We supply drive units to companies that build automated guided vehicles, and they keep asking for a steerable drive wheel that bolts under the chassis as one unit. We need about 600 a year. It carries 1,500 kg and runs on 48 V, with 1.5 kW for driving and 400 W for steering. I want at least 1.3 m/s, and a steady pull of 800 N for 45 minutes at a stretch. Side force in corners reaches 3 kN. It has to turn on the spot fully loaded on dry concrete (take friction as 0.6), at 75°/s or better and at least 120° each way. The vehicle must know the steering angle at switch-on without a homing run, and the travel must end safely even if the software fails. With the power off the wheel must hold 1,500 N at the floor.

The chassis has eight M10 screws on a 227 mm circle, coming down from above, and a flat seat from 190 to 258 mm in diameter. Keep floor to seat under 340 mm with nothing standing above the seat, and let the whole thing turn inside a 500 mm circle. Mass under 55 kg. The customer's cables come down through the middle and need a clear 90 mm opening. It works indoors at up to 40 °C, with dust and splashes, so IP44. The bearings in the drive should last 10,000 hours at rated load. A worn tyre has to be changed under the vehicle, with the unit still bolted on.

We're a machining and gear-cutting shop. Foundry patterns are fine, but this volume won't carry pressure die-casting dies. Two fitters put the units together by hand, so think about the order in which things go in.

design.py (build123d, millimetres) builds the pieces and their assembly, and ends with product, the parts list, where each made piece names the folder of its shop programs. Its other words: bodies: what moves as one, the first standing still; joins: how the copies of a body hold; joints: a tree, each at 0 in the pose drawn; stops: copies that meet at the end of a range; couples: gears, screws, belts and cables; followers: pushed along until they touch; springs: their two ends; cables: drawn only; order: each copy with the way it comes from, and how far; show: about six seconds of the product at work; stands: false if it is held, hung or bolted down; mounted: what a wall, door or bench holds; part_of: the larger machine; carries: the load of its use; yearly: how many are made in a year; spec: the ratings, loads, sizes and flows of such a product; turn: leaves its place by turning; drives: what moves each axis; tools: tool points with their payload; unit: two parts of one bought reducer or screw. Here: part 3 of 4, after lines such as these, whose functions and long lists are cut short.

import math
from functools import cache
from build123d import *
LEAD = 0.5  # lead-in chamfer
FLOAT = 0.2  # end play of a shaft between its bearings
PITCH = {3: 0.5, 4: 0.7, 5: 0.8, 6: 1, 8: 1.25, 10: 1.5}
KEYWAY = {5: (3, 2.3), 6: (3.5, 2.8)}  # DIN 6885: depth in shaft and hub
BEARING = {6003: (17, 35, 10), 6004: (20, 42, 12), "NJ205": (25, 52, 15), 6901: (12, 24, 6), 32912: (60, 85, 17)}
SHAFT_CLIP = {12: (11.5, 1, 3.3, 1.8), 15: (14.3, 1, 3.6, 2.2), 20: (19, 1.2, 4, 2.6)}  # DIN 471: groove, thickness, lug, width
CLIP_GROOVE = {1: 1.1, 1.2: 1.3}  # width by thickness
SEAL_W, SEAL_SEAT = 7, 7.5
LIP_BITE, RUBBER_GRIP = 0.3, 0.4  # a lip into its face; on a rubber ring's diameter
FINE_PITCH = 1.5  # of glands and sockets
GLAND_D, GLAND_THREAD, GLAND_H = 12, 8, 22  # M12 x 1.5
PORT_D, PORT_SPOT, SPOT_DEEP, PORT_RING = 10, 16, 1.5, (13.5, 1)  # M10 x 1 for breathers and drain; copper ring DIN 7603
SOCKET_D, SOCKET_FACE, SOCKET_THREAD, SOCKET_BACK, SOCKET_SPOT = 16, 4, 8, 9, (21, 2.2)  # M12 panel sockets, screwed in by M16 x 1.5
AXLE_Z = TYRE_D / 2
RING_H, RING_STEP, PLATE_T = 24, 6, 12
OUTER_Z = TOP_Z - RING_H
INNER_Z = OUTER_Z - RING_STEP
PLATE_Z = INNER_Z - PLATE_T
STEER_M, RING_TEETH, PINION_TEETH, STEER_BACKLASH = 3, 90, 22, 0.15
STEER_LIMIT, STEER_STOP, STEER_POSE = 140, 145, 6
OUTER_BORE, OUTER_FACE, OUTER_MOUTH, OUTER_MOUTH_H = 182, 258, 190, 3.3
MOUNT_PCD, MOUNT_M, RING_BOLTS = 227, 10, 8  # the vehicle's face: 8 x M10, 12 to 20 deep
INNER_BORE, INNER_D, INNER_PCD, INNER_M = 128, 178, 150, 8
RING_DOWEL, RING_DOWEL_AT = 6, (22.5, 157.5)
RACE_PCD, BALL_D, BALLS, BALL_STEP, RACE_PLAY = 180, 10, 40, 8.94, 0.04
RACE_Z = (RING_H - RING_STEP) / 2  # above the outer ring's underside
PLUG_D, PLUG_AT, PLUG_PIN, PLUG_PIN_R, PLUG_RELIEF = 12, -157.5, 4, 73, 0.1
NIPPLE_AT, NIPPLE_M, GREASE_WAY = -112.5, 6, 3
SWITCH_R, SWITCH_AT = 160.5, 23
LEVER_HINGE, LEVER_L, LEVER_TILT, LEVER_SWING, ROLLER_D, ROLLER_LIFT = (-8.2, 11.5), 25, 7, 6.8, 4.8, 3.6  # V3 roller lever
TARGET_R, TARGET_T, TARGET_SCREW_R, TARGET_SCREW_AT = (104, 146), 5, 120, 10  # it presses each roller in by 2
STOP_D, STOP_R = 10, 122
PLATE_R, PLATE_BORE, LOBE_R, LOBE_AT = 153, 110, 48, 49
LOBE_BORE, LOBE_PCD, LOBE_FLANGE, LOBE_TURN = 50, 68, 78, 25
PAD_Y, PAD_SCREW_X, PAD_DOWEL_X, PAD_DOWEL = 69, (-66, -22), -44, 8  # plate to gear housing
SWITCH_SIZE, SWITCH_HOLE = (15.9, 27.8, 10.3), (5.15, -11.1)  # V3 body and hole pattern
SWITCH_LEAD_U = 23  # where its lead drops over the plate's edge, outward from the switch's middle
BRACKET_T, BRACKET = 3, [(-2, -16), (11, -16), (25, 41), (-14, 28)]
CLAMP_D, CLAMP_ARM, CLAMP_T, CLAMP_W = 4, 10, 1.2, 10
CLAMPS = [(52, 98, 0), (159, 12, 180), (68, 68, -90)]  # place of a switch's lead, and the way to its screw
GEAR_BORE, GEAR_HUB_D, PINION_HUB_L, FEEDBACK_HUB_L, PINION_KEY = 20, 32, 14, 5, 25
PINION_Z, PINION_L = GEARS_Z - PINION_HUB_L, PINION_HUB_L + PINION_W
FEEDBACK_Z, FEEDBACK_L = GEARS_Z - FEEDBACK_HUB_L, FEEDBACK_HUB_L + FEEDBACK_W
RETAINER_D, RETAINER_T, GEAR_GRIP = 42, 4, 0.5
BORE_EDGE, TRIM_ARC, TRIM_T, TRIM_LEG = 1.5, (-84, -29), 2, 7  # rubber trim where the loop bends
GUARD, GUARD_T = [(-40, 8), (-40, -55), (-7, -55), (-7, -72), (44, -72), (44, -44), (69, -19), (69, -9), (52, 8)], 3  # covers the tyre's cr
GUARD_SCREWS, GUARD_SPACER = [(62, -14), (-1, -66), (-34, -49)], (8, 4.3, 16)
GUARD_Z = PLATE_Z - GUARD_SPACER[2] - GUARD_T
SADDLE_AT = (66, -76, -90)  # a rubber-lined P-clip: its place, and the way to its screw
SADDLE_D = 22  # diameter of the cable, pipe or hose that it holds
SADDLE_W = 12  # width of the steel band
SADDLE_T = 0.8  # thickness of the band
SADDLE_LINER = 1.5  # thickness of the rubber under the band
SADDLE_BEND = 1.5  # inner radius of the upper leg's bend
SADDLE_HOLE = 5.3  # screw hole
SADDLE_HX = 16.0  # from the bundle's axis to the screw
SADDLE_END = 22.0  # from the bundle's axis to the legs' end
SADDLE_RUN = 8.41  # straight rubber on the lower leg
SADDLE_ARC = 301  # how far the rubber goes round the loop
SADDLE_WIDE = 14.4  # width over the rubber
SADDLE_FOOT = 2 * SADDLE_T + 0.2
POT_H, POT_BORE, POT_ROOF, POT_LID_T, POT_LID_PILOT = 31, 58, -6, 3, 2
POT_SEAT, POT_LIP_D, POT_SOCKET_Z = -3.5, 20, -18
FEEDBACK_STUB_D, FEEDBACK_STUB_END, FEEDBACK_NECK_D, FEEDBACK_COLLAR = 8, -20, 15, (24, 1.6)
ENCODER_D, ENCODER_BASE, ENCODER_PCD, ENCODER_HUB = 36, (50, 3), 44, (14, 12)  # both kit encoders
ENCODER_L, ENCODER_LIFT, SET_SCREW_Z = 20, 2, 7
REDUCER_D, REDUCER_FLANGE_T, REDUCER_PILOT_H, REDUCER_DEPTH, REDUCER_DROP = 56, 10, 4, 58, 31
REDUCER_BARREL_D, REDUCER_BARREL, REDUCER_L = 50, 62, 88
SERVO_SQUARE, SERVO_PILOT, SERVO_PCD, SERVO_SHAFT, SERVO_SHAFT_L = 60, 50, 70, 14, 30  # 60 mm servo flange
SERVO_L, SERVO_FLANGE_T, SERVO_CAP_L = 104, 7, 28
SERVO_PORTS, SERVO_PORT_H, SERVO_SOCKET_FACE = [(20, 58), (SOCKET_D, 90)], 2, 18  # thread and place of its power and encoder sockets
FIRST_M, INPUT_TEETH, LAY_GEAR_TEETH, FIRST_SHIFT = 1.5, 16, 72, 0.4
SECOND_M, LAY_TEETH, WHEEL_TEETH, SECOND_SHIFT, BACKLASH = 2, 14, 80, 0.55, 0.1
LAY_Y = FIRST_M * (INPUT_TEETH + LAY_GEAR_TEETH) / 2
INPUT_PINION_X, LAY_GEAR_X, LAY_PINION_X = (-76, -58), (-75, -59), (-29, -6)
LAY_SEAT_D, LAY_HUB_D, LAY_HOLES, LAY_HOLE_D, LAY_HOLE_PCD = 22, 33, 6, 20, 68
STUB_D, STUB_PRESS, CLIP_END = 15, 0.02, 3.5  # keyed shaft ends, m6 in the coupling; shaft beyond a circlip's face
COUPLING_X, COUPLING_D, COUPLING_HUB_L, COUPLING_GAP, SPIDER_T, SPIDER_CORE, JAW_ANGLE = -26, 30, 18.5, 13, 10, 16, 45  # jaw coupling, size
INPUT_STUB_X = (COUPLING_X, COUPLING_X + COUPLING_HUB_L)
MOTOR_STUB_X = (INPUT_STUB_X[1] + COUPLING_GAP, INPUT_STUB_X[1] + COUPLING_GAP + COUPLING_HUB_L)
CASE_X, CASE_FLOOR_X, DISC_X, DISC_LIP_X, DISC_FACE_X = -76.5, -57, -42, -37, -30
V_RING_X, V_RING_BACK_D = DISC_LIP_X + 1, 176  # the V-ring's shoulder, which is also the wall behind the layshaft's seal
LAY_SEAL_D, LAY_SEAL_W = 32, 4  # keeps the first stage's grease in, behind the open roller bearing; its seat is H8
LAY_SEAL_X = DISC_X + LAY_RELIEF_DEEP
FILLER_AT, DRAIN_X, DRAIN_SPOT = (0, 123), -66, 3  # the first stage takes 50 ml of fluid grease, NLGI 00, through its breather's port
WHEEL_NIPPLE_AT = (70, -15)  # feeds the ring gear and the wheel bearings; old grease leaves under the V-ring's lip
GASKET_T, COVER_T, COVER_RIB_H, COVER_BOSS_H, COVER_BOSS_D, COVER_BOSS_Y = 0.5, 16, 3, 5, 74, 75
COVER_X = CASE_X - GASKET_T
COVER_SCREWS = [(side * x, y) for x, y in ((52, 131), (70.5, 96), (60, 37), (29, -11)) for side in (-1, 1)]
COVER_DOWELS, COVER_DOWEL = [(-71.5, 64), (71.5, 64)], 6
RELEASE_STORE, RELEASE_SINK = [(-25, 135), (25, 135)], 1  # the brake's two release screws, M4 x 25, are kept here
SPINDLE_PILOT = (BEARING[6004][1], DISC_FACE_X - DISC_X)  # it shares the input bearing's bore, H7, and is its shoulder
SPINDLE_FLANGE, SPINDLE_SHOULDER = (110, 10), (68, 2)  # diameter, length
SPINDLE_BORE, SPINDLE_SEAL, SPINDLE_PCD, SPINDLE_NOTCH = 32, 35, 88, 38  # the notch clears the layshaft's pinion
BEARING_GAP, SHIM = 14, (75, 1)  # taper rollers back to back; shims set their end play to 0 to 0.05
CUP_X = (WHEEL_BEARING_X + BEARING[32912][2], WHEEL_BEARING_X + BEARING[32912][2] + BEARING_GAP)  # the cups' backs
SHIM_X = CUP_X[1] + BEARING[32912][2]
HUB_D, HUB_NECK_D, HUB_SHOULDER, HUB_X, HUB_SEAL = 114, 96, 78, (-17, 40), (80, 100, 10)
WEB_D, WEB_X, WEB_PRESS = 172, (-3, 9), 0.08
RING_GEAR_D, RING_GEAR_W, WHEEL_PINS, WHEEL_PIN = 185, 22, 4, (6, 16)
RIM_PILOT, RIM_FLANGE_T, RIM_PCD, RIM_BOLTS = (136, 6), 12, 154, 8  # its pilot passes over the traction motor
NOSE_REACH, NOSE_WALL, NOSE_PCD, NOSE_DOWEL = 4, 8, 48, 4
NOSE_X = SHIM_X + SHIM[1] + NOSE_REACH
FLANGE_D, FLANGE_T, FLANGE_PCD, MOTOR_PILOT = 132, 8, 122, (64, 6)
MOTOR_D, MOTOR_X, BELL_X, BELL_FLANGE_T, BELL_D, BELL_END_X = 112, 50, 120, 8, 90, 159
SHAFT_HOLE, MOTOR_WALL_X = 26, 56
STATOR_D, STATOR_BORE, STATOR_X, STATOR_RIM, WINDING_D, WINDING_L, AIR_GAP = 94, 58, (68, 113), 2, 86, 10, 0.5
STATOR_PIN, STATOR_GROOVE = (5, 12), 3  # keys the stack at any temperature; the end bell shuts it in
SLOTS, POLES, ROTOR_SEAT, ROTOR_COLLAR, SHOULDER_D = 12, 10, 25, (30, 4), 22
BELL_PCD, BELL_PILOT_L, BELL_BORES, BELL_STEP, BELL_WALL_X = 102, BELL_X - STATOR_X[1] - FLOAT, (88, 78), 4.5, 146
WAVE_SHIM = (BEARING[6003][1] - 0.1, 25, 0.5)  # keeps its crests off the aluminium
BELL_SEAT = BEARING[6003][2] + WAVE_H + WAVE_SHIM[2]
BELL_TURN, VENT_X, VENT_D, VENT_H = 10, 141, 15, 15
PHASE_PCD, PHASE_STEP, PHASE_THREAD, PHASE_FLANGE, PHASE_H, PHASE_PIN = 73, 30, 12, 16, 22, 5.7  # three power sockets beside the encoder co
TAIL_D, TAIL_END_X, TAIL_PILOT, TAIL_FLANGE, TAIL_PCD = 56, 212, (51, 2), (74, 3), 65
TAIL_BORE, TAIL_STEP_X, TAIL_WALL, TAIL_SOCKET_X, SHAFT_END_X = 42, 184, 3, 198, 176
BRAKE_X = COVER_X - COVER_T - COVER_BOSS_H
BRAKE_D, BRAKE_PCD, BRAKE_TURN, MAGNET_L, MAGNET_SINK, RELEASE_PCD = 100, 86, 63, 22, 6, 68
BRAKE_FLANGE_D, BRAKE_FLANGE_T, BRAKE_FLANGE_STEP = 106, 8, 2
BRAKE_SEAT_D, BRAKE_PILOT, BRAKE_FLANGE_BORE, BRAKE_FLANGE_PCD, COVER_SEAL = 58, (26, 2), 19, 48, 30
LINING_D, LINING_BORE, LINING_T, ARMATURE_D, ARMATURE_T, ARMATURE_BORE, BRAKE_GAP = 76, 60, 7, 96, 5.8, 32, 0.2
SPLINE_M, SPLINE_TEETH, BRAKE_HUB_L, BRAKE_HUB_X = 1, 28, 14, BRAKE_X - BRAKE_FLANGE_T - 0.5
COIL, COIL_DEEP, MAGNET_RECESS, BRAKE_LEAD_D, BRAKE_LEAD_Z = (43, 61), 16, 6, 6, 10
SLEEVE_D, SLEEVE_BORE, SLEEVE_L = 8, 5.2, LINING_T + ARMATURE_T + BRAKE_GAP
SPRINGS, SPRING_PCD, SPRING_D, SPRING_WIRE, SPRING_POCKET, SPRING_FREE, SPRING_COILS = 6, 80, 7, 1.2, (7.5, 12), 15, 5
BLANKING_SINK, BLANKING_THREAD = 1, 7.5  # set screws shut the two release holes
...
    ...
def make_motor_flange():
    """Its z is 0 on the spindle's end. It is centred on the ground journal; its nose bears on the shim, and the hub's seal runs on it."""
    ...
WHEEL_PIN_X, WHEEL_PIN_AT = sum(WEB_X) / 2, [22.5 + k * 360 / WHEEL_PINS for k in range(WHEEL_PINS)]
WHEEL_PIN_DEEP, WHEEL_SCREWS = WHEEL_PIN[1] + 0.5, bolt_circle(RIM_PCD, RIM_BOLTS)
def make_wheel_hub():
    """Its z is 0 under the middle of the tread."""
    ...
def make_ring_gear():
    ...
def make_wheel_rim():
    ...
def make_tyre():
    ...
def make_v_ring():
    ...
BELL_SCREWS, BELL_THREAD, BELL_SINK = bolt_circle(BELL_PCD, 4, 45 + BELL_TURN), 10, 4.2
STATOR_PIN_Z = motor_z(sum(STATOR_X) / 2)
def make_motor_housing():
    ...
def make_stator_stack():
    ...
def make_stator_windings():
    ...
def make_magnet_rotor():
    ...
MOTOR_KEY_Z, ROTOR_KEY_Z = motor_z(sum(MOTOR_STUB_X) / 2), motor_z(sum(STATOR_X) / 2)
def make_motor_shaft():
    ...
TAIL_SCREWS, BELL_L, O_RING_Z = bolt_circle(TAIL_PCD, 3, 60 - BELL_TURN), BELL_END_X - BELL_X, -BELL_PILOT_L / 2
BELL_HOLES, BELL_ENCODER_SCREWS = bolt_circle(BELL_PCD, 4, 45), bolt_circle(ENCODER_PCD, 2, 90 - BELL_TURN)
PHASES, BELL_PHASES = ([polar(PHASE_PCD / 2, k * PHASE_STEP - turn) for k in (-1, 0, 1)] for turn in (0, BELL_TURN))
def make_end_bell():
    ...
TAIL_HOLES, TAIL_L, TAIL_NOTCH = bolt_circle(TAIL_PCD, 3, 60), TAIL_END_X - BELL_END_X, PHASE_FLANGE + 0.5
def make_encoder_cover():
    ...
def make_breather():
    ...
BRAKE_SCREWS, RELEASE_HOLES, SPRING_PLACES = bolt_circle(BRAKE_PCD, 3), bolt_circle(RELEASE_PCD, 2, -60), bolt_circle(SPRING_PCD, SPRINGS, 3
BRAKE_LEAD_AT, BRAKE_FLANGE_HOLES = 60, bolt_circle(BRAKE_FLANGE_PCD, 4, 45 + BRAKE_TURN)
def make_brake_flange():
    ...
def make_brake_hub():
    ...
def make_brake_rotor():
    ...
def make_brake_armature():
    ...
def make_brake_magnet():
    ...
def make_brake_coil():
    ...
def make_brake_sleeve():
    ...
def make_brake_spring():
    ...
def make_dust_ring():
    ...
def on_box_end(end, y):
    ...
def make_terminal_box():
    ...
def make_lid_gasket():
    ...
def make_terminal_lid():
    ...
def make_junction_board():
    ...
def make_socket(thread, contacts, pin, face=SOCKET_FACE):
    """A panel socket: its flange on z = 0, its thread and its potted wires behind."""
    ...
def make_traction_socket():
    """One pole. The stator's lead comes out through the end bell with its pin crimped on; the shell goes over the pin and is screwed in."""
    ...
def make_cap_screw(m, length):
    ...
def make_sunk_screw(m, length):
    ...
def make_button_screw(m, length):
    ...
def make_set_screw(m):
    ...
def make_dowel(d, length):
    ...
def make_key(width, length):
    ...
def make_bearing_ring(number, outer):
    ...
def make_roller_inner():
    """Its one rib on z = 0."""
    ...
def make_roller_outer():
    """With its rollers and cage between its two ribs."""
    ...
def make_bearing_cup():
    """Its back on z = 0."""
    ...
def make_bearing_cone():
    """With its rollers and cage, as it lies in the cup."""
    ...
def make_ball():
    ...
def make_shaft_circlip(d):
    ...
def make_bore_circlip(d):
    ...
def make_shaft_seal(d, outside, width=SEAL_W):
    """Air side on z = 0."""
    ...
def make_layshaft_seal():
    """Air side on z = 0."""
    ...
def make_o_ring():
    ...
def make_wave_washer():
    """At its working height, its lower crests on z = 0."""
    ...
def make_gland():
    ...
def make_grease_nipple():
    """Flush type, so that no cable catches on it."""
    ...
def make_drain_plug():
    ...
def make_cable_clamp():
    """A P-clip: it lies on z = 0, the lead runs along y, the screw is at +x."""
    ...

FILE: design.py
def make_saddle_band():
    r, b = SADDLE_D / 2 + SADDLE_LINER + SADDLE_T / 2, SADDLE_BEND + SADDLE_T / 2  # to the middle of the band: the loop, the upper leg's bend
    zl, zu = r + SADDLE_T / 2, 1.5 * SADDLE_T + 0.2
    fall = math.asin((zl - zu - b) / (r + b))
    xb = (r + b) * math.cos(fall)
    deg = math.degrees(fall)
    with BuildPart() as band:
        with BuildLine(Plane.XZ) as path:
            Line((SADDLE_END, SADDLE_T / 2), (0, SADDLE_T / 2))
            CenterArc((0, zl), r, -90, -270 - deg)
            CenterArc((xb, zu + b), b, 180 - deg, 90 + deg)
            Line((xb, zu), (SADDLE_END, zu))
        with BuildSketch(Plane(origin=(SADDLE_END, 0, SADDLE_T / 2), x_dir=(0, 1, 0), z_dir=(-1, 0, 0))):
            Rectangle(SADDLE_W, SADDLE_T)
        sweep(path=path.line)
        with Locations((SADDLE_HX, 0)):
            Cylinder(SADDLE_HOLE / 2, 10, mode=Mode.SUBTRACT)
        fillet(band.edges().filter_by(Axis.Z).group_by(Axis.X)[-1], 0.4 * SADDLE_W)  # the legs' rounded ends
    return band.part


def make_saddle_liner():
    r = SADDLE_D / 2 + SADDLE_LINER  # the band's inside
    zl = r + SADDLE_T
    with BuildPart() as liner:
        with BuildSketch(Plane.YZ) as channel:  # a channel that grips the band's edges
            with Locations((0, (SADDLE_T + SADDLE_LINER - 0.8) / 2)):
                Rectangle(SADDLE_WIDE, SADDLE_T + SADDLE_LINER + 0.8)
            with Locations((0, SADDLE_T / 2)):
                Rectangle(SADDLE_W + 0.1, SADDLE_T + 0.1, mode=Mode.SUBTRACT)
            with Locations((0, -0.5)):
                Rectangle(SADDLE_W - 4, 1.2, mode=Mode.SUBTRACT)
        extrude(amount=SADDLE_RUN)
        revolve(channel.sketch, axis=Axis((0, 0, zl), (0, 1, 0)), revolution_arc=SADDLE_ARC)
        split(bisect_by=Plane.XY)  # the screw presses the lips flat on the face below
    return liner.part


def make_lead_bush(seat, bore, length):
    d, flange = seat + RUBBER_GRIP, seat + 3
    with BuildPart() as bush:
        revolve(half_section((bore, -length), (d, -length, LEAD), (d, 0), (flange, 0), (flange, 1.5, LEAD), (bore, 1.5, LEAD)), Axis.Z)
    return bush.part


def make_plain_ring(d, bore, length):
    """A spacer sleeve, shim or sealing ring."""
    with BuildPart() as ring:
        revolve(half_section((bore, 0), (d, 0), (d, length), (bore, length)), Axis.Z)
    return ring.part


# ================================================================ places
FLIP = Rot(180, 0, 0)


def axle(x, turn=0, up=0):
    return Pos(x, 0, AXLE_Z + up) * Location(Plane.YZ) * Rot(0, 0, turn)


def brake(depth, turn=BRAKE_TURN):
    return axle(BRAKE_X - depth, turn) * FLIP


def key_in(d, z, width):
    return Pos(d / 2 - KEYWAY[width][0], 0, z) * Rot(0, 90, 0)


def on_lobe(k, z):
    """A small gear's place, turned so that its teeth mesh with the ring's."""
    at = (-LOBE_AT, LOBE_AT)[k]
    return Pos(*LOBES[k], z) * Rot(0, 0, at + 180 + (180 + (at + STEER_POSE) * RING_TEETH) / PINION_TEETH)


def on_switch(side, z, height):
    place = Pos(*by_switch(side, 0, 0), z) * Rot(0, 0, side * SWITCH_AT)
    return place if side > 0 else place * Pos(0, 0, height) * FLIP


RING = Pos(0, 0, OUTER_Z) * Rot(0, 0, -STEER_POSE)
BALL_Z = OUTER_Z + RACE_Z

BALL_TURNS = [180] + [side * (180 - k * BALL_STEP) for k in range(1, BALLS // 2) for side in (1, -1)] + [0]  # from the loading hole, in the order of loading
SPACER_TURNS = [side * (180 - (k + 0.5) * BALL_STEP) for k in range(BALLS // 2) for side in (1, -1)]
SPACER_R = RACE_PCD / 2 * math.cos(math.radians(BALL_STEP / 2))
POT = Pos(*LOBES[0], PLATE_Z) * Rot(0, 0, LOBE_TURN)
REDUCER = Pos(*LOBES[1], PLATE_Z)
SADDLE = Pos(*SADDLE_AT[:2], PLATE_Z) * Rot(0, 0, SADDLE_AT[2]) * FLIP
SERVO = REDUCER * Location(along_barrel(REDUCER_L))
BOX = Location(Plane((BOX_X, BOX_Y, PLATE_Z - BOX_SIZE[1] / 2), x_dir=(1, 0, 0), z_dir=(0, 1, 0)))
SWITCHES = [on_switch(side, INNER_Z, SWITCH_SIZE[2]) for side in (-1, 1)]
ROTOR_TURN = 90 + 180 / INPUT_TEETH  # a gap of the input pinion faces the layshaft
INPUT, LAY, MOTOR, BELL = axle(COVER_X, ROTOR_TURN), axle(COVER_X, 90, LAY_Y), axle(MOTOR_X, ROTOR_TURN), axle(BELL_X, BELL_TURN)
ARMATURE_AT = BRAKE_FLANGE_T + LINING_T
MAGNET_AT = BRAKE_FLANGE_T + SLEEVE_L
BRAKE_OUTLET = brake(MAGNET_AT) * on_rim(BRAKE_D / 2, BRAKE_LEAD_AT, BRAKE_LEAD_Z)
ENCODER_X = BELL_END_X + TAIL_PILOT[1]
ENCODER_HUBS = [POT * Pos(0, 0, POT_ROOF - ENCODER_LIFT) * FLIP, axle(ENCODER_X + ENCODER_LIFT)]
ANGLE_SOCKET, ENCODER_SOCKET = POT * on_rim(LOBE_FLANGE / 2 - SOCKET_SPOT[1], 0, POT_SOCKET_Z), axle(TAIL_SOCKET_X) * on_rim(TAIL_D / 2 - SOCKET_SPOT[1], 90, 0)
BRAKE_SOCKET = BOX * on_box_end(*BOX_SOCKET)
GLANDS = [BOX * on_box_end(*port) for port in BOX_GLANDS]
BREATHERS = [axle(VENT_X - 1, BELL_TURN) * on_rim(BELL_D / 2 - SPOT_DEEP, 180, 0), axle(COVER_X - COVER_T + SPOT_DEEP) * Pos(FILLER_AT) * FLIP]
NIPPLES = [on_rim(INNER_BORE / 2 - 0.12, NIPPLE_AT, BALL_Z) * FLIP, axle(DISC_X - 1) * Pos(WHEEL_NIPPLE_AT) * FLIP]
BEARINGS = {
    6004: [axle(INPUT_BEARING_X), axle(COVER_X - BEARING[6004][2], up=LAY_Y)],
    "NJ205": [axle(CASE_FLOOR_X, up=LAY_Y)],  # its rib toward the gear: it holds the layshaft one way, and the 6004 the other
    6003: [axle(COVER_X - BEARING[6003][2]), axle(MOTOR_WALL_X - BEARING[6003][2]), axle(BELL_WALL_X)],
    32912: [axle(CUP_X[0]) * FLIP, axle(CUP_X[1])],
    6901: [POT * Pos(0, 0, POT_SEAT + k * BEARING[6901][2]) for k in range(2)],
}


def copies(piece, places):
    return [place * piece for place in places]


def pattern(base, points, z=0, turn=Location()):
    return [base * Pos(x, y, z) * turn for x, y in points]


if __name__ == "__main__":
    world = Location()
    assembly = Compound(children=[
        RING * make_outer_ring(),  # Outer ring-1
        RING * Pos(0, 0, RING_H - RING_STEP) * make_lip_strip(OUTER_BORE, -1),  # Upper lip seal-1
        RING * Pos(0, 0, -TARGET_T) * make_limit_target(),  # Limit target-1
        *copies(make_sunk_screw(6, 16), pattern(RING, TARGET_SCREWS, -TARGET_T, FLIP)),  # Target screw
        Pos(0, 0, INNER_Z) * make_inner_ring(),  # Inner ring-1
        Pos(0, 0, OUTER_Z) * FLIP * make_lip_strip(INNER_D, 1),  # Lower lip seal-1
        *copies(make_ball(), [Pos(*polar(RACE_PCD / 2, PLUG_AT + a), BALL_Z) for a in BALL_TURNS]),  # Ball
        *copies(make_ball_spacer(), [Rot(0, 0, PLUG_AT + a) * Pos(SPACER_R, 0, BALL_Z) * Rot(90, 0, 0) for a in SPACER_TURNS]),  # Ball spacer
        on_rim(INNER_BORE / 2, PLUG_AT, BALL_Z) * Rot(0, 0, -90) * make_loading_plug(),  # Loading plug-1
        Pos(*polar(PLUG_PIN_R, PLUG_AT), INNER_Z) * make_dowel(PLUG_PIN, 20),  # Plug pin-1
        *copies(make_grease_nipple(), NIPPLES),  # Grease nipple
        *copies(make_cap_screw(INNER_M, 25), pattern(world, RING_SCREWS, INNER_Z + RING_H - INNER_SINK)),  # Ring screw
        *copies(make_dowel(RING_DOWEL, 16), pattern(world, RING_DOWELS, INNER_Z - 8)),  # Ring dowel
        Pos(0, 0, PLATE_Z) * make_main_plate(),  # Main plate-1
        *copies(make_sunk_screw(10, 30), pattern(world, PAD_SCREWS, INNER_Z)),  # Plate screw
        *copies(make_dowel(PAD_DOWEL, 20), pattern(world, PAD_DOWELS, PLATE_Z - 10)),  # Plate dowel
        *copies(make_dowel(STOP_D, 16), pattern(world, STOPS, INNER_Z + TARGET_T - 16)),  # Stop pin
        *copies(make_limit_switch(), SWITCHES),  # Limit switch
        *copies(make_switch_lever(), SWITCHES),  # Switch lever
        *copies(make_switch_bracket(), [on_switch(side, INNER_Z + SWITCH_SIZE[2], BRACKET_T) for side in (-1, 1)]),  # Switch bracket
        *copies(make_button_screw(3, 20), pattern(world, SWITCH_SCREWS, INNER_Z + SWITCH_SIZE[2] + BRACKET_T)),  # Switch screw
        *copies(make_cable_clamp(), [Pos(x, y, PLATE_Z) * Rot(0, 0, a) * FLIP for x, y, a in CLAMPS]),  # Cable clamp
        *copies(make_button_screw(4, 8), pattern(world, CLAMP_SCREWS, PLATE_Z - 2 * CLAMP_T, FLIP)),  # Clamp screw
        *copies(make_sunk_screw(5, 20), pattern(world, LOBE_SCREWS, INNER_Z)),  # Lobe screw
        Pos(0, 0, PLATE_Z) * Rot(0, 0, TRIM_ARC[0]) * make_edge_trim(),  # Edge trim-1
        Pos(0, 0, GUARD_Z) * make_cable_guard(),  # Cable guard-1
        *copies(make_plain_ring(*GUARD_SPACER), pattern(world, GUARD_SCREWS, GUARD_Z + GUARD_T)),  # Guard spacer
        *copies(make_sunk_screw(4, 25), pattern(world, GUARD_SCREWS, GUARD_Z, FLIP)),  # Guard screw
        SADDLE * make_saddle_band(),  # Saddle band-1
        SADDLE * make_saddle_liner(),  # Saddle liner-1
        Pos(*SADDLE_SCREW, PLATE_Z - SADDLE_FOOT) * FLIP * make_button_screw(5, 8),  # Saddle screw-1
        # steering drive
        REDUCER * make_reducer_case(),  # Reducer case-1
        *copies(make_cap_screw(5, 20), pattern(REDUCER, DRIVE_HOLES, -REDUCER_FLANGE_T, FLIP)),  # Drive screw
        REDUCER * make_reducer_adapter(),  # Reducer adapter-1
        on_lobe(1, PLATE_Z) * make_reducer_output(),  # Reducer output-1
        SERVO * make_reducer_input(),  # Reducer input-1
        SERVO * make_steering_motor(),  # Steering motor-1
        SERVO * make_steering_rotor(),  # Steering rotor-1
        *copies(make_cap_screw(4, 16), pattern(SERVO, SERVO_SCREWS, SERVO_FLANGE_T)),  # Servo screw
        SERVO * SERVO_OUTLETS[0] * make_socket(SERVO_PORTS[0][0], 4, 2, SERVO_SOCKET_FACE),  # Steering socket-1
        SERVO * SERVO_OUTLETS[1] * make_socket(SOCKET_D, 12, 0.6),  # Signal socket-1
        on_lobe(1, PINION_Z) * make_steering_pinion(),  # Steering pinion-1
        on_lobe(1, PLATE_Z) * key_in(GEAR_BORE, (PINION_SEAT + PINION_END) / 2, 6) * make_key(6, PINION_KEY),  # Pinion key-1
        *copies(make_retaining_disc(), [on_lobe(0, FEEDBACK_Z + FEEDBACK_L), on_lobe(1, PINION_Z + PINION_L)]),  # Retaining disc
        *copies(make_sunk_screw(6, 14), [on_lobe(k, z + RETAINER_T + 0.5) for k, z in enumerate((FEEDBACK_Z + FEEDBACK_L, PINION_Z + PINION_L))]),  # Retaining screw
        # angle sensor
        POT * make_sensor_housing(),  # Sensor housing-1
        POT * Pos(0, 0, -POT_H) * make_sensor_lid(),  # Sensor lid-1
        *copies(make_sunk_screw(3, 8), pattern(POT, POT_SCREWS, -POT_H - POT_LID_T, FLIP)),  # Sensor lid screw
        on_lobe(0, PLATE_Z) * make_feedback_shaft(),  # Feedback shaft-1
        on_lobe(0, FEEDBACK_Z) * make_feedback_gear(),  # Feedback gear-1
        on_lobe(0, PLATE_Z) * key_in(GEAR_BORE, (FEEDBACK_SEAT + FEEDBACK_END) / 2, 6) * make_key(6, FEEDBACK_KEY),  # Feedback key-1
        POT * Pos(0, 0, POT_CLIP_Z) * make_bore_circlip(24),  # Sensor bore circlip-1
        POT * Pos(0, 0, POT_SEAT) * FLIP * make_shaft_circlip(12),  # Feedback circlip-1
        POT * Pos(0, 0, POT_ROOF) * FLIP * make_encoder_body(),  # Angle encoder-1
        ENCODER_HUBS[0] * make_encoder_hub(),  # Angle encoder hub-1
        ANGLE_SOCKET * make_socket(SOCKET_D, 5, 1),  # Angle socket-1
        # gear housing
        axle(DISC_X) * make_gear_housing(),  # Gear housing-1
        axle(COVER_X) * make_cover_gasket(),  # Cover gasket-1
        axle(COVER_X) * make_housing_cover(),  # Housing cover-1
        *copies(make_cap_screw(6, 20), pattern(axle(COVER_X), COVER_SCREWS, COVER_SINK - COVER_T, FLIP)),  # Cover screw
        *copies(make_dowel(COVER_DOWEL, 20), pattern(axle(COVER_X), COVER_DOWELS, -10)),  # Cover dowel
        *copies(make_cap_screw(4, 25), pattern(axle(COVER_X), RELEASE_STORE, RELEASE_SINK - COVER_T, FLIP)),  # Release screw
        axle(DISC_X) * DRAIN * make_plain_ring(PORT_RING[0], PORT_D + 0.2, PORT_RING[1]),  # Drain ring-1
        axle(DISC_X) * DRAIN * Pos(0, 0, PORT_RING[1]) * make_drain_plug(),  # Drain plug-1
        INPUT * make_input_shaft(),  # Input shaft-1
        LAY * make_layshaft(),  # Layshaft-1
        axle(LAY_GEAR_X[0], 90, LAY_Y) * make_layshaft_gear(),  # Layshaft gear-1
        axle(COVER_X - BEARING[6004][2], up=LAY_Y) * FLIP * make_shaft_circlip(20),  # Layshaft circlip-1
        LAY * key_in(LAY_SEAT_D, LAY_KEY_Z, 6) * make_key(6, 14),  # Gear key-1
        *copies(make_key(5, 16), [INPUT * key_in(STUB_D, INPUT_KEY_Z, 5), MOTOR * key_in(STUB_D, MOTOR_KEY_Z, 5), SERVO * key_in(SERVO_SHAFT, SERVO_KEY_Z, 5)]),  # Shaft key
        axle(COVER_X - BEARING[6003][2] - FLOAT - SEAL_SEAT) * make_shaft_seal(BEARING[6003][0], COVER_SEAL),  # Cover seal-1
        axle(DISC_FACE_X - SPINDLE_PILOT[1] + SEAL_SEAT) * FLIP * make_shaft_seal(BEARING[6004][0], SPINDLE_SEAL),  # Spindle seal-1
        axle(LAY_SEAL_X + LAY_SEAL_W, up=LAY_Y) * FLIP * make_layshaft_seal(),  # Layshaft seal-1
        *copies(make_bearing_ring(6004, False), BEARINGS[6004]),  # 6004 inner
        *copies(make_bearing_ring(6004, True), BEARINGS[6004]),  # 6004 outer
        *copies(make_roller_inner(), BEARINGS["NJ205"]),  # NJ205 inner
        *copies(make_roller_outer(), BEARINGS["NJ205"]),  # NJ205 outer
        *copies(make_bearing_ring(6003, False), BEARINGS[6003]),  # 6003 inner
        *copies(make_bearing_ring(6003, True), BEARINGS[6003]),  # 6003 outer
        *copies(make_bearing_cone(), BEARINGS[32912]),  # 32912 inner
        *copies(make_bearing_cup(), BEARINGS[32912]),  # 32912 outer
        *copies(make_bearing_ring(6901, False), BEARINGS[6901]),  # 6901 inner
        *copies(make_bearing_ring(6901, True), BEARINGS[6901]),  # 6901 outer
        # wheel
        axle(DISC_FACE_X) * make_wheel_spindle(),  # Wheel spindle-1
        *copies(make_sunk_screw(8, 20), pattern(axle(DISC_FACE_X), SPINDLE_SCREWS, SPINDLE_FLANGE[1])),  # Spindle screw
        axle(V_RING_X) * make_v_ring(),  # V-ring-1
        axle(SHIM_X) * make_plain_ring(SHIM[0], BEARING[32912][0] + 0.1, SHIM[1]),  # Bearing shim-1
        axle(HUB_X[1]) * FLIP * make_shaft_seal(*HUB_SEAL),  # Hub seal-1
        axle(NOSE_X) * make_motor_flange(),  # Motor flange-1
        *copies(make_sunk_screw(6, 20), pattern(axle(NOSE_X), NOSE_SCREWS, NOSE_WALL)),  # Nose screw
        axle(0, 90) * make_wheel_hub(),  # Wheel hub-1
        axle(LAY_PINION_X[0], 90) * make_ring_gear(),  # Ring gear-1
        *copies(make_dowel(*WHEEL_PIN), [axle(WHEEL_PIN_X, 90) * on_rim(RING_GEAR_D / 2 - WHEEL_PIN_DEEP + 0.2, a, 0) for a in WHEEL_PIN_AT]),  # Ring gear pin
        axle(0) * make_wheel_rim(),  # Wheel rim-1
        axle(0) * make_tyre(),  # Tyre-1
        *copies(make_cap_screw(8, 25), pattern(axle(WEB_X[1] + RIM_FLANGE_T), WHEEL_SCREWS)),  # Wheel screw
        # traction motor
        axle(MOTOR_X) * make_motor_housing(),  # Motor housing-1
        *copies(make_cap_screw(5, 16), pattern(axle(MOTOR_X), MOTOR_SCREWS, FLANGE_T)),  # Motor screw
        axle(NOSE_X) * Pos(*NOSE_DOWEL_AT, -6) * make_dowel(NOSE_DOWEL, 12),  # Motor dowel-1
        axle(STATOR_X[0]) * make_stator_stack(),  # Stator stack-1
        axle(MOTOR_X) * on_rim(STATOR_D / 2 - STATOR_GROOVE, 0, STATOR_PIN_Z) * make_dowel(*STATOR_PIN),  # Stator pin-1
        axle(STATOR_X[0]) * make_stator_windings(),  # Stator windings-1
        axle(STATOR_X[0], ROTOR_TURN) * make_magnet_rotor(),  # Magnet rotor-1
        MOTOR * make_motor_shaft(),  # Motor shaft-1
        MOTOR * key_in(ROTOR_SEAT, ROTOR_KEY_Z, 6) * make_key(6, 28),  # Rotor key-1
        *copies(make_coupling_hub(), [axle(INPUT_STUB_X[0], ROTOR_TURN), axle(MOTOR_STUB_X[1], ROTOR_TURN) * FLIP]),  # Coupling hub
        axle(INPUT_STUB_X[1] + COUPLING_GAP / 2, ROTOR_TURN) * make_coupling_spider(),  # Coupling spider-1
        BELL * make_end_bell(),  # End bell-1
        BELL * Pos(0, 0, O_RING_Z) * make_o_ring(),  # Bell O-ring-1
        axle(BELL_WALL_X + BEARING[6003][2]) * make_wave_washer(),  # Wave washer-1
        axle(BELL_WALL_X + BELL_SEAT - WAVE_SHIM[2]) * make_plain_ring(*WAVE_SHIM),  # Bell shim-1
        *copies(make_cap_screw(4, 12), pattern(BELL, BELL_HOLES, BELL_FLANGE_T - BELL_SINK)),  # Bell screw
        *copies(make_breather(), BREATHERS),  # Breather
        *copies(make_traction_socket(), pattern(axle(BELL_END_X), PHASES)),  # Traction socket
        axle(ENCODER_X) * make_encoder_body(),  # Motor encoder-1
        ENCODER_HUBS[1] * make_encoder_hub(),  # Motor encoder hub-1
        *copies(make_set_screw(3), [hub * SET_SCREW for hub in ENCODER_HUBS]),  # Set screw
        axle(BELL_END_X) * make_encoder_cover(),  # Encoder cover-1
        ENCODER_SOCKET * make_socket(SOCKET_D, 17, 0.5),  # Encoder socket-1
        *copies(make_cap_screw(3, 8), pattern(POT, ENCODER_SCREWS, POT_ROOF - ENCODER_BASE[1], FLIP) + pattern(axle(ENCODER_X), ENCODER_SCREWS, ENCODER_BASE[1])),  # Encoder screw
        *copies(make_cap_screw(3, 8), pattern(axle(BELL_END_X), TAIL_HOLES, TAIL_FLANGE[1])),  # Tail screw
        # brake
        brake(0) * make_brake_flange(),  # Brake flange-1
        *copies(make_sunk_screw(5, 16), pattern(brake(BRAKE_FLANGE_T), BRAKE_FLANGE_HOLES)),  # Flange screw
        axle(BRAKE_HUB_X, ROTOR_TURN) * FLIP * make_brake_hub(),  # Brake hub-1
        INPUT * key_in(STUB_D, BRAKE_KEY_Z, 5) * make_key(5, 12),  # Brake key-1
        axle(BRAKE_HUB_X - BRAKE_HUB_L) * FLIP * make_shaft_circlip(15),  # Brake circlip-1
        brake(BRAKE_FLANGE_T, ROTOR_TURN) * make_brake_rotor(),  # Brake rotor-1
        brake(ARMATURE_AT) * make_brake_armature(),  # Brake armature-1
        *copies(make_brake_sleeve(), pattern(brake(BRAKE_FLANGE_T), BRAKE_SCREWS)),  # Brake sleeve
        *copies(make_brake_spring(), pattern(brake(ARMATURE_AT + ARMATURE_T), SPRING_PLACES)),  # Brake spring
        brake(MAGNET_AT) * make_brake_magnet(),  # Brake magnet-1
        brake(MAGNET_AT) * make_brake_coil(),  # Brake coil-1
        *copies(make_cap_screw(5, 35), pattern(brake(MAGNET_AT + MAGNET_L - MAGNET_SINK), BRAKE_SCREWS)),  # Brake screw
        brake(BRAKE_FLANGE_T - BRAKE_FLANGE_STEP) * make_dust_ring(),  # Dust ring-1
        *copies(make_set_screw(5), pattern(brake(MAGNET_AT + MAGNET_L - BLANKING_SINK), RELEASE_HOLES)),  # Blanking screw
        BRAKE_OUTLET * make_lead_bush(BRAKE_LEAD_D, 4, 10),  # Brake grommet-1
        # terminal box
        BOX * make_terminal_box(),  # Terminal box-1
        *copies(make_sunk_screw(5, 20), pattern(world, BOX_HOLES, INNER_Z)),  # Box screw
        *copies(make_plain_ring(6, 3.2, BOARD_LIFT), pattern(BOX, BOARD_HOLES, BOX_FLOOR)),  # Board spacer
        BOX * Pos(0, 0, BOX_FLOOR + BOARD_LIFT) * make_junction_board(),  # Junction board-1
        *copies(make_cap_screw(3, 10), pattern(BOX, BOARD_HOLES, BOX_FLOOR + BOARD_LIFT + BOARD_T)),  # Board screw
        BOX * Pos(0, 0, BOX_SIZE[2]) * make_lid_gasket(),  # Lid gasket-1
        BOX * Pos(0, 0, LID_Z) * make_terminal_lid(),  # Terminal lid-1
        *copies(make_cap_screw(4, 12), pattern(BOX, LID_SCREWS, LID_Z + LID_T)),  # Lid screw
        BRAKE_SOCKET * make_socket(SOCKET_D, 5, 1),  # Brake socket-1
        *copies(make_gland(), GLANDS),  # Cable gland
    ])


# ================================================================ product
def made(name, material, finish, **more):
    return {name: {"folder": name.lower().replace(" ", "_"), "material": material, "finish": finish, **more}}


def bought(name, what, material=None, finish=None, grams=None, **more):
    given = {"bought": what, "material": material, "finish": finish, "grams": grams, **more}
    return {name: {k: v for k, v in given.items() if v}}


def thread(male, d, start, end, pitch=None):
    return {"male": male, "d": d, "pitch": pitch or PITCH[d], "from": list(start), "to": list(end)}


def named(name, *numbers):
    """Copies by name: named("Pin", 3) gives Pin-1 to Pin-3, named("Pin", 5, 8) gives Pin-5 to Pin-8."""
    return [f"{name}-{k}" for k in range(numbers[0] if len(numbers) > 1 else 1, numbers[-1] + 1)]

def put(what, way=None, travel=60, **more):
    return {"put": what if isinstance(what, list) else [what], **({"from": list(way), "travel": travel} if way else {}), **more}


def group(name, *steps):
    return {"group": name, "steps": list(steps)}


def rings(number, k):
    return [f"{number} inner-{k}", f"{number} outer-{k}"]


def normal(place):
    return list(Plane(place).z_dir)


def lead(d, finish, *way):
    """A lead on the steered body, through pairs of a point and a direction."""
    return {"d": d, "finish": finish, "through": [["steered", list(at), list(Vector(direction).normalized())] for at, direction in way]}


def along(place, *heights, way=1):
    return [((place * Pos(0, 0, z)).position, Plane(place).z_dir * way) for z in heights]


def through_clamp(k, turn=-90):
    x, y, a = CLAMPS[k]
    return [((x + polar(s, a + turn)[0], y + polar(s, a + turn)[1], CLAMP_Z), polar(1, a + turn)) for s in (-CLAMP_W / 2 - 1, CLAMP_W / 2 + 1)]


def within(place, *way):
    """Pairs of a point and a direction, given in a place's own axes."""
    return [((place * Pos(*at)).position, (place * Pos(*direction)).position - place.position) for at, direction in way]


def into_box(k):
    """In by gland k, and on to its plug on the board."""
    end, y = BOX_GLANDS[k]
    return along(GLANDS[k], GLAND_H + 1, -GLAND_THREAD, way=-1) + within(BOX, ((end * (BOARD_SIZE[0] / 2 - 4), y, BOARD_TOP + 2), (-end, 0, 0)))


def from_switch(side):
    z, out, bend = INNER_Z + SWITCH_SIZE[2] / 2, polar(1, side * SWITCH_AT), 13
    return [*(((*by_switch(side, u, 0), z), out) for u in (SWITCH_SIZE[0] / 2, SWITCH_LEAD_U - bend)), *(((*by_switch(side, SWITCH_LEAD_U, 0), level), DOWN) for level in (z - bend, PLATE_Z - 1))]


def slack_loop(x, r, drift):
    """A turn and a quarter of spare lead about a point on the axle; it begins below that point and to the near side, and ends rising."""
    return [((x + polar(r, a)[0], drift * (a / 360 - 1), AXLE_Z + polar(r, a)[1]), (polar(1, a + 90)[0], 0, polar(1, a + 90)[1])) for a in range(-90, 361, 90)]


UP, DOWN, MOTOR_SIDE, BRAKE_SIDE, FAR, NEAR = (0, 0, 1), (0, 0, -1), (1, 0, 0), (-1, 0, 0), (0, 1, 0), (0, -1, 0)
BOARD_TOP, CLAMP_Z, BRAKE_LEAD_X = BOX_FLOOR + BOARD_LIFT + BOARD_T, PLATE_Z - CLAMP_D / 2 - CLAMP_T, BRAKE_X - MAGNET_AT - BRAKE_LEAD_Z
WINDING_END, ENCODER_END = STATOR_X[1] + WINDING_L, ENCODER_X + ENCODER_L
TO_PLUG, FROM_KEYWAY = (*polar(-1, PLUG_AT), 0), (0, *polar(1, ROTOR_TURN))
CR_MO, CASE_STEEL, C45, S235, S355 = "alloy steel 42CrMo4", "case-hardening steel 16MnCr5", "steel C45", "mild steel S235", "structural steel S355"
IRON, ALU = "ductile iron", "aluminium 6061-T6"  # the iron is GJS-500-7, and the 42CrMo4 is bought quenched and tempered
REDUCER_NAME = "right-angle planetary gearbox, 50 to 1, 60 N m, 108 N m peak, keyed shaft 20, for a 60 mm servo"
SERVO_NAME = "brushless servo motor 60, 48 V, 400 W, 1.27 N m, 3000 rpm, 9.9 A, with 2500-line encoder"
MOTOR_NAME = "frameless brushless motor 94 x 45, 48 V, 1500 W S2 60 min, 4.775 N m, 3000 rpm, 39 A, class F, with PT1000 temperature sensor in the winding"
ANGLE_NAME = "multi-turn absolute kit encoder 36, bore 8, CANopen, 24 V, with plug"
ENCODER_NAME = "kit encoder 36, bore 8, 2500 lines with commutation tracks, 5 V, to 120 deg C, with rear plug and input for the winding's sensor"
SWITCH_NAME = "sealed V3 microswitch with roller lever, IP67, 60 V, 1 A, normally closed, with lead"
HUB_THREAD = thread(False, 3, SET_SCREW.position, (FEEDBACK_STUB_D / 2, 0, SET_SCREW_Z))
SADDLE_NAME = "P-clip 22 mm, band 12 wide, rubber-lined steel, M5"
WHEEL_BEARING_NAME = "taper roller bearing 32912, 60 x 85 x 17, 53 kN, 75 kN static"
LAY_BEARING_NAME = "cylindrical roller bearing NJ205 E C3, 25 x 52 x 15, 28.6 kN, 27 kN static"  # both its rings are pressed; it is open, and packed with the first stage's grease
TRACTION_RATIO = LAY_GEAR_TEETH / INPUT_TEETH * WHEEL_TEETH / LAY_TEETH
SCREWS = {
    "ISO10642": {"Target": "M6x16", "Plate": "M10x30", "Lobe": "M5x20", "Retaining": "M6x14", "Sensor lid": "M3x8", "Spindle": "M8x20", "Flange": "M5x16", "Nose": "M6x20",
                 "Guard": "M4x25", "Box": "M5x20"},
    "ISO4762": {"Ring": "M8x25", "Servo": "M4x16", "Drive": "M5x20", "Cover": "M6x20", "Wheel": "M8x25", "Motor": "M5x16", "Bell": "M4x12", "Encoder": "M3x8", "Tail": "M3x8",
                "Brake": "M5x35", "Release": "M4x25", "Board": "M3x10", "Lid": "M4x12"},
    "ISO4026": {"Set": "M3x3", "Blanking": "M5x5"},
    "ISO7380": {"Switch": "M3x20", "Clamp": "M4x8", "Saddle": "M5x8"},
}
SCREW_FINISH = {"Retaining": "#55585b paint", "Cover": "blackened steel", "Lobe": "blackened steel", "Spindle": "blackened steel", "Ring": "#6b6d6c paint", "Switch": "zinc steel",
                "Set": "blackened steel", "Blanking": "blackened steel", "Box": "blackened steel"}
DOWELS = {"Plug pin": "4x20", "Ring dowel": "6x16", "Plate dowel": "8x20", "Stop pin": "10x16", "Cover dowel": "6x20", "Ring gear pin": "6x16", "Motor dowel": "4x12", "Stator pin": "5x12"}
KEYS = {"Feedback key": (6, FEEDBACK_KEY), "Pinion key": (6, PINION_KEY), "Gear key": (6, 14), "Shaft key": (5, 16), "Rotor key": (6, 28), "Brake key": (5, 12)}
SOCKETS = {  # each takes only its own plug: kind, rating, thread, grams
    "Traction": ("single pole, keyed U, V or W, crimp pin 5.7", "60 V, 120 A", PHASE_THREAD, 22), "Steering": ("M23, 4 pins", "630 V, 30 A", SERVO_PORTS[0][0], 50),
    "Signal": ("M12 A, 12 pins", "30 V, 1.5 A", SOCKET_D, 18), "Encoder": ("M12 A, 17 pins", "30 V, 1.5 A", SOCKET_D, 18),
    "Angle": ("M12 A, 5 pins", "60 V, 4 A", SOCKET_D, 18), "Brake": ("M12 B, 5 pins", "60 V, 4 A", SOCKET_D, 18),
}
LOADING = sorted([(a, f"Ball-{k + 1}") for k, a in enumerate(BALL_TURNS)] + [(a, f"Ball spacer-{k + 1}") for k, a in enumerate(SPACER_TURNS)], key=lambda item: -abs(item[0]))

product = {
    "name": "Steerable AGV drive wheel, 1.5 kW",
    "yearly": 600,
    "part_of": "automated guided vehicle",
    "stands": False,
    "mounted": ["Outer ring-1"],
    "pieces": {
        **made("Outer ring", CR_MO, "bright steel"), **made("Inner ring", CR_MO, "bright steel"), **made("Loading plug", CR_MO, "bright steel"),
        **made("Ball spacer", "PA6", "white plastic"), **made("Limit target", S235, "blackened steel"),
        **made("Main plate", S355, "#202020 paint"), **made("Switch bracket", S355, "#6a6c70 paint"), **made("Cable guard", S355, "#202020 paint"),
        **made("Steering pinion", CASE_STEEL, "steel"), **made("Feedback gear", C45, "zinc steel"), **made("Retaining disc", C45, "#55585b paint"),
        **made("Feedback shaft", C45, "steel"), **made("Sensor housing", ALU, "aluminium"), **made("Sensor lid", ALU, "aluminium"),
        **made("Gear housing", IRON, "#181a1a paint"), **made("Housing cover", IRON, "#181a1a paint"), **made("Cover gasket", "card", "#30322f card"),
        **made("Input shaft", CASE_STEEL, "steel"), **made("Layshaft", CASE_STEEL, "steel"), **made("Layshaft gear", CASE_STEEL, "steel"),
        **made("Wheel spindle", CR_MO, "steel"), **made("Motor flange", C45, "blackened steel"),
        **made("Wheel hub", IRON, "cast iron"), **made("Ring gear", CR_MO, "steel"), **made("Wheel rim", IRON, "cast iron"),
        **made("Tyre", "rubber", "#d9a00a rubber"),
        **made("Motor housing", ALU, "aluminium"), **made("Motor shaft", C45, "steel"), **made("End bell", ALU, "aluminium"), **made("Encoder cover", ALU, "#c9c3a6 paint"),
        **made("Brake flange", C45, "blackened steel"), **made("Brake hub", C45, "steel"), **made("Brake armature", C45, "steel"), **made("Brake magnet", S235, "zinc steel"),
        **made("Brake sleeve", "free-cutting steel 11SMnPb30", "steel"), **made("Brake spring", "spring steel", "spring steel"),
        **made("Terminal box", ALU, "aluminium"), **made("Terminal lid", ALU, "aluminium"), **made("Junction board", "FR4", "green"),
        **made("Lid gasket", "rubber NBR", "black rubber"),
        **{f"{name} screw": {"bought": f"{standard} {size}", **({"finish": SCREW_FINISH[name]} if name in SCREW_FINISH else {})} for standard, sizes in SCREWS.items() for name, size in sizes.items()},
        **{name: {"bought": f"ISO2338 {size}"} for name, size in DOWELS.items()},
        **{name: {"bought": f"parallel key DIN6885 A {w} x {w} x {length}, steel C45", "material": C45, "finish": "bright steel"} for name, (w, length) in KEYS.items()},
        **{f"{number} {ring}": {"bought": f"BEARING {number}"} for number in (6003, 6004, 6901) for ring in ("inner", "outer")},  # the three in the first stage's grease are open, the others sealed, 2RS
        **bought("NJ205 inner", LAY_BEARING_NAME, "bearing steel 100Cr6", "steel", 37), **bought("NJ205 outer", LAY_BEARING_NAME, "bearing steel 100Cr6", "steel", 100),
        **bought("32912 inner", WHEEL_BEARING_NAME, "bearing steel 100Cr6", "steel", 185), **bought("32912 outer", WHEEL_BEARING_NAME, "bearing steel 100Cr6", "steel", 95),
        **bought("Bearing shim", "shim ring 60 x 75 x 1, steel, DIN 988", "steel", "steel"),
        **bought("Wave washer", "wave spring washer for bearing 6202, 34.6 x 29 x 0.4, 60 N", "spring steel", "bright steel", 0.9, flexible=True),  # a 6003 has the same outside
        **bought("Bell shim", "shim ring 25 x 35 x 0.5, steel, DIN 988", "steel", "steel"),
        **bought("Coupling hub", "hub of a jaw coupling, size 14, 30 x 18.5, bore 15 with keyway, steel", "steel", "blackened steel"),
        **bought("Coupling spider", "spider of a jaw coupling, size 14, 98 Shore A, 12.5 N m, 25 N m peak", "TPU", "red rubber", 5),
        **bought("Ball", f"BALL {BALL_D}"), **bought("Cable gland", "GLAND M12"), **bought("Bell O-ring", "ORING 91x1.5"),
        **{name: {"bought": f"shaft circlip DIN 471 {d} x {SHAFT_CLIP[d][1]}, groove {SHAFT_CLIP[d][0]} x {CLIP_GROOVE[SHAFT_CLIP[d][1]]}", "material": "spring steel",
                  "finish": "blackened spring steel"} for name, d in (("Feedback circlip", 12), ("Brake circlip", 15), ("Layshaft circlip", 20))},
        **bought("Sensor bore circlip", "bore circlip DIN 472 24 x 1.2, groove 25.2 x 1.3", "spring steel", "blackened spring steel"),
        **bought("Hub seal", "rotary shaft seal 80 x 100 x 10, type A, nbr", "rubber NBR", "black rubber", 55),
        **bought("Cover seal", "rotary shaft seal 17 x 30 x 7, type A, nbr", "rubber NBR", "black rubber", 8),
        **bought("Spindle seal", "rotary shaft seal 20 x 35 x 7, type A, nbr", "rubber NBR", "black rubber", 10),
        **bought("Layshaft seal", "rotary shaft seal 25 x 32 x 4, type G, nbr", "rubber NBR", "black rubber", 2),
        **bought("V-ring", "V-ring seal 160 L, for shaft 155 to 165, fitted width 6.5 to 9.5, nbr", "rubber NBR", "black rubber"), **bought("Dust ring", "brake dust ring 100 x 18, nbr", "rubber NBR", "black rubber"),
        **bought("Upper lip seal", "slewing ring lip seal strip 6 x 1.5, nbr, 570 long", "rubber NBR", "black rubber"),
        **bought("Lower lip seal", "slewing ring lip seal strip 6 x 1.5, nbr, 560 long", "rubber NBR", "black rubber"),
        **bought("Grease nipple", "flush grease nipple M6, DIN 3405 A, straight", "zinc steel", "zinc steel", 2, threads=[thread(True, 6, (0, 0, -5.5), (0, 0, 0))]),
        **bought("Breather", "sintered breather plug M10 x 1, IP65", "stainless steel 304", "stainless steel", 12, threads=[thread(True, 10, (0, 0, -6), (0, 0, 0), 1)]),
        **bought("Drain plug", "screw plug DIN908 M10x1, steel, hexagon socket 5", "steel", "blackened steel", 7, threads=[thread(True, PORT_D, (0, 0, -8), (0, 0, 0), 1)]),
        **bought("Drain ring", "flat sealing ring DIN 7603 10 x 13.5 x 1, copper, for M10", "copper", "copper"),
        **bought("Limit switch", SWITCH_NAME, "PBT-GF30", "black plastic", 14), **bought("Switch lever", SWITCH_NAME, "stainless spring steel 301", "stainless steel", 1),
        **bought("Edge trim", "clip-on edge trim for plate 12, epdm on a steel carrier, 55 long", "rubber EPDM", "black rubber"), **bought("Guard spacer", "spacer sleeve 4.3 x 8 x 16, steel", "steel", "blackened steel"),
        **bought("Saddle band", SADDLE_NAME, "zinc steel", "zinc steel", 8.2, flexible=True), **bought("Saddle liner", SADDLE_NAME, "rubber", "black rubber", 2.3, flexible=True),
        **bought("Cable clamp", "nylon P-clip 4 mm, 10 wide, M4, black", "PA6", "black plastic", 1), **bought("Board spacer", "spacer sleeve 3.2 x 6 x 5, brass", "brass C360", "brass"),
        **bought("Brake grommet", "rubber sleeve grommet for hole 6, 10 long, nbr", "rubber NBR", "black rubber"),
        **bought("Reducer case", REDUCER_NAME, "aluminium", "black paint", 850),
        **bought("Reducer adapter", REDUCER_NAME, "aluminium", "#bdb8a4 paint", 160,
                 threads=[thread(False, 4, *((Location(along_barrel(d)) * Pos(x, y)).position for d in (REDUCER_L, REDUCER_L - 13))) for x, y in SERVO_SCREWS]),
        **bought("Reducer output", REDUCER_NAME, "steel", "steel", 370, threads=[thread(False, 6, (0, 0, PINION_END), (0, 0, PINION_END - END_THREAD))]),
        **bought("Reducer input", REDUCER_NAME, "steel", "steel", 200),
        **bought("Steering motor", SERVO_NAME, "aluminium", "black paint", 980,
                 threads=[thread(False, d, outlet.position, (outlet * Pos(0, 0, -SOCKET_BACK - 1)).position, FINE_PITCH) for (d, _), outlet in zip(SERVO_PORTS, SERVO_OUTLETS)]),
        **bought("Steering rotor", SERVO_NAME, "steel", "steel", 370),
        **bought("Stator stack", MOTOR_NAME, "laminated silicon steel", "steel", 900), **bought("Stator windings", MOTOR_NAME, "copper, potted", "copper", 620),
        **bought("Magnet rotor", MOTOR_NAME, "steel ring with neodymium magnets", "nickel", 690),
        **bought("Angle encoder", ANGLE_NAME, "aluminium", "dark grey paint", 55), **bought("Angle encoder hub", ANGLE_NAME, "steel", "steel", 10, threads=[HUB_THREAD]),
        **bought("Motor encoder", ENCODER_NAME, "aluminium", "dark grey paint", 55), **bought("Motor encoder hub", ENCODER_NAME, "steel", "steel", 10, threads=[HUB_THREAD]),
        **bought("Brake coil", "potted brake coil 48 V, 25 W, 43 x 61 x 16", "copper, potted", "copper", 135),
        **bought("Brake rotor", "brake rotor with bonded linings, 8 N m, 76 x 7, splined", "aluminium", "#4a3a2c paint", 60),
        **{f"{name} socket": {"bought": f"circular connector {kind}, panel, screw-in, {rating}", "material": "brass, nickel plated", "finish": "nickel", "grams": grams,
                              "threads": [thread(True, d, (0, 0, -SOCKET_THREAD), (0, 0, 0), FINE_PITCH)]} for name, (kind, rating, d, grams) in SOCKETS.items()},
    },
    # The balls and their spacers go round at half the steering's speed, and the brake rotor slides on its hub
    "bodies": {
        "ring": ["Outer ring-1", "Upper lip seal-1", "Limit target-1", *named("Target screw", 2)],
        "steered": ["Inner ring-1", "Lower lip seal-1", *named("Ball", BALLS), *named("Ball spacer", BALLS), "Loading plug-1", "Plug pin-1", *named("Grease nipple", 2), *named("Ring screw", RING_BOLTS),
                    *named("Ring dowel", 2), "Main plate-1", *named("Plate screw", 4), *named("Plate dowel", 2), *named("Stop pin", 2), *named("Limit switch", 2), *named("Switch bracket", 2),
                    *named("Switch screw", 4), *named("Cable clamp", len(CLAMPS)), *named("Clamp screw", len(CLAMPS)), *named("Lobe screw", 4), "Edge trim-1", "Cable guard-1",
                    *named("Guard spacer", 3), *named("Guard screw", 3), "Saddle band-1", "Saddle liner-1", "Saddle screw-1", "Reducer case-1", "Reducer adapter-1", *named("Drive screw", 4),
                    "Steering motor-1", *named("Servo screw", 4), "Sensor housing-1", "Sensor lid-1", *named("Sensor lid screw", 4), "Sensor bore circlip-1", "Angle encoder-1",
                    "Gear housing-1", "Cover gasket-1", "Housing cover-1", *named("Cover screw", len(COVER_SCREWS)), *named("Cover dowel", 2), *named("Release screw", 2), "Drain ring-1", "Drain plug-1",
                    "Cover seal-1", "Spindle seal-1", "Layshaft seal-1", *named("6004 outer", 2), "NJ205 outer-1", *named("6003 outer", 3), *named("32912 inner", 2), *named("6901 outer", 2),
                    "Wheel spindle-1", *named("Spindle screw", 6), "V-ring-1", "Bearing shim-1", "Motor flange-1", *named("Nose screw", 6), "Motor dowel-1",
                    "Motor housing-1", *named("Motor screw", 4), "Stator stack-1", "Stator pin-1", "Stator windings-1", "End bell-1", "Bell O-ring-1", *named("Bell screw", 4), *named("Breather", 2),
                    "Wave washer-1", "Bell shim-1", "Motor encoder-1", "Encoder cover-1", *named("Encoder screw", 4), *named("Tail screw", 3), "Brake flange-1", *named("Flange screw", 4), *named("Brake sleeve", 3),
                    *named("Brake spring", SPRINGS), "Brake magnet-1", "Brake coil-1", *named("Brake screw", 3), "Dust ring-1", *named("Blanking screw", 2), "Brake grommet-1",
                    "Terminal box-1", *named("Box screw", 2), *named("Board spacer", 3), "Junction board-1", *named("Board screw", 3), "Lid gasket-1", "Terminal lid-1", *named("Lid screw", 4),
                    *named("Cable gland", len(GLANDS)), *(f"{name} socket-1" for name in SOCKETS), *named("Traction socket", 2, 3)],
        "wheel": ["Wheel hub-1", "Ring gear-1", *named("Ring gear pin", WHEEL_PINS), "Wheel rim-1", "Tyre-1", *named("Wheel screw", RIM_BOLTS), *named("32912 outer", 2), "Hub seal-1"],
        "layshaft": ["Layshaft-1", "Layshaft gear-1", "Gear key-1", "Layshaft circlip-1", "NJ205 inner-1", "6004 inner-2"],
        "traction rotor": ["Input shaft-1", "Motor shaft-1", *named("Coupling hub", 2), "Coupling spider-1", *named("Shaft key", 2), "Magnet rotor-1", "Rotor key-1", "6004 inner-1",
                           *named("6003 inner", 3), "Motor encoder hub-1", "Set screw-2", "Brake hub-1", "Brake key-1", "Brake circlip-1", "Brake rotor-1"],
        "armature": ["Brake armature-1"],
        "pinion": ["Steering pinion-1", "Reducer output-1", "Pinion key-1", "Retaining disc-2", "Retaining screw-2"],
        "steering rotor": ["Steering rotor-1", "Reducer input-1", "Shaft key-3"],
        "feedback": ["Feedback gear-1", "Feedback shaft-1", "Feedback key-1", "Retaining disc-1", "Retaining screw-1", "Feedback circlip-1", *named("6901 inner", 2), "Angle encoder hub-1", "Set screw-1"],
        "right lever": ["Switch lever-1"], "left lever": ["Switch lever-2"],
    },
    # Every screw goes in with thread locker, which also seals the holes that are tapped through; sensor lid and encoder cover go on with liquid gasket
    "joins": [
        ["Tyre-1", "Wheel rim-1", "overmould"], ["Brake coil-1", "Brake magnet-1", "glue"], ["Edge trim-1", "Main plate-1", "clamp"],
        *([a, b, "press"] for a, b in [
            ("Plug pin-1", "Inner ring-1"), *((pin, "Main plate-1") for pin in named("Ring dowel", 2) + named("Stop pin", 2)),
            *((pin, "Gear housing-1") for pin in named("Plate dowel", 2) + named("Cover dowel", 2)), ("Motor dowel-1", "Wheel spindle-1"),
            ("Ring gear-1", "Wheel hub-1"), *((pin, "Wheel hub-1") for pin in named("Ring gear pin", WHEEL_PINS)), ("Layshaft gear-1", "Layshaft-1"), ("Magnet rotor-1", "Motor shaft-1"),
            ("Dust ring-1", "Brake magnet-1"), ("Brake grommet-1", "Brake magnet-1"), ("Cover seal-1", "Housing cover-1"), ("Spindle seal-1", "Wheel spindle-1"),
            ("Stator stack-1", "Motor housing-1"), ("Stator pin-1", "Motor housing-1"), ("Coupling hub-1", "Input shaft-1"), ("Coupling hub-2", "Motor shaft-1"), ("Hub seal-1", "Wheel hub-1"),
            ("6004 inner-1", "Input shaft-1"), ("6003 inner-1", "Input shaft-1"), ("6003 inner-2", "Motor shaft-1"), ("6003 inner-3", "Motor shaft-1"),
            ("6004 inner-2", "Layshaft-1"), ("NJ205 inner-1", "Layshaft-1"), *((ring, "Feedback shaft-1") for ring in named("6901 inner", 2)),
            ("NJ205 outer-1", "Gear housing-1"), ("Layshaft seal-1", "Gear housing-1"), *((ring, "Wheel hub-1") for ring in named("32912 outer", 2))]),
        *([a, b, "snap"] for a, b in [("Feedback circlip-1", "Feedback shaft-1"), ("Brake circlip-1", "Input shaft-1"), ("Layshaft circlip-1", "Layshaft-1"),
                                      ("Sensor bore circlip-1", "Sensor housing-1")]),
    ],
    "joints": [
        {"name": "steering", "type": "hinge", "on": "ring", "moves": "steered", "at": [0, 0, BALL_Z], "axis": UP, "range": [-STEER_LIMIT - STEER_POSE, STEER_LIMIT - STEER_POSE]},  # to the switches
        {"name": "traction", "type": "hinge", "on": "steered", "moves": "wheel", "at": [0, 0, AXLE_Z], "axis": MOTOR_SIDE},
        {"name": "layshaft", "type": "hinge", "on": "steered", "moves": "layshaft", "at": [CASE_FLOOR_X, 0, AXLE_Z + LAY_Y], "axis": MOTOR_SIDE},
        {"name": "traction rotor", "type": "hinge", "on": "steered", "moves": "traction rotor", "at": [MOTOR_WALL_X, 0, AXLE_Z], "axis": MOTOR_SIDE},
        {"name": "brake", "type": "slide", "on": "steered", "moves": "armature", "at": [BRAKE_X - ARMATURE_AT, 0, AXLE_Z], "axis": BRAKE_SIDE, "range": [0, BRAKE_GAP]},
        {"name": "pinion", "type": "hinge", "on": "steered", "moves": "pinion", "at": [*LOBES[1], PLATE_Z], "axis": UP},
        {"name": "steering rotor", "type": "hinge", "on": "steered", "moves": "steering rotor", "at": list(SERVO.position), "axis": FAR},
        {"name": "feedback", "type": "hinge", "on": "steered", "moves": "feedback", "at": [*LOBES[0], PLATE_Z], "axis": UP},
        *({"name": f"{side} switch", "type": "hinge", "on": "steered", "moves": f"{side} lever", "at": list((place * Pos(*LEVER_HINGE, SWITCH_SIZE[2] / 2)).position), "axis": normal(place),
           "range": [0, LEVER_SWING]} for side, place in zip(("right", "left"), SWITCHES)),
    ],
    "followers": [{"joint": f"{side} switch", "between": [f"Switch lever-{k + 1}", "Limit target-1"], "toward": -1} for k, side in enumerate(("right", "left"))],
    "stops": [{"joint": "brake", "at": 0, "between": ["Brake armature-1", "Brake rotor-1"]}, {"joint": "brake", "at": BRAKE_GAP, "between": ["Brake armature-1", "Brake magnet-1"]}],
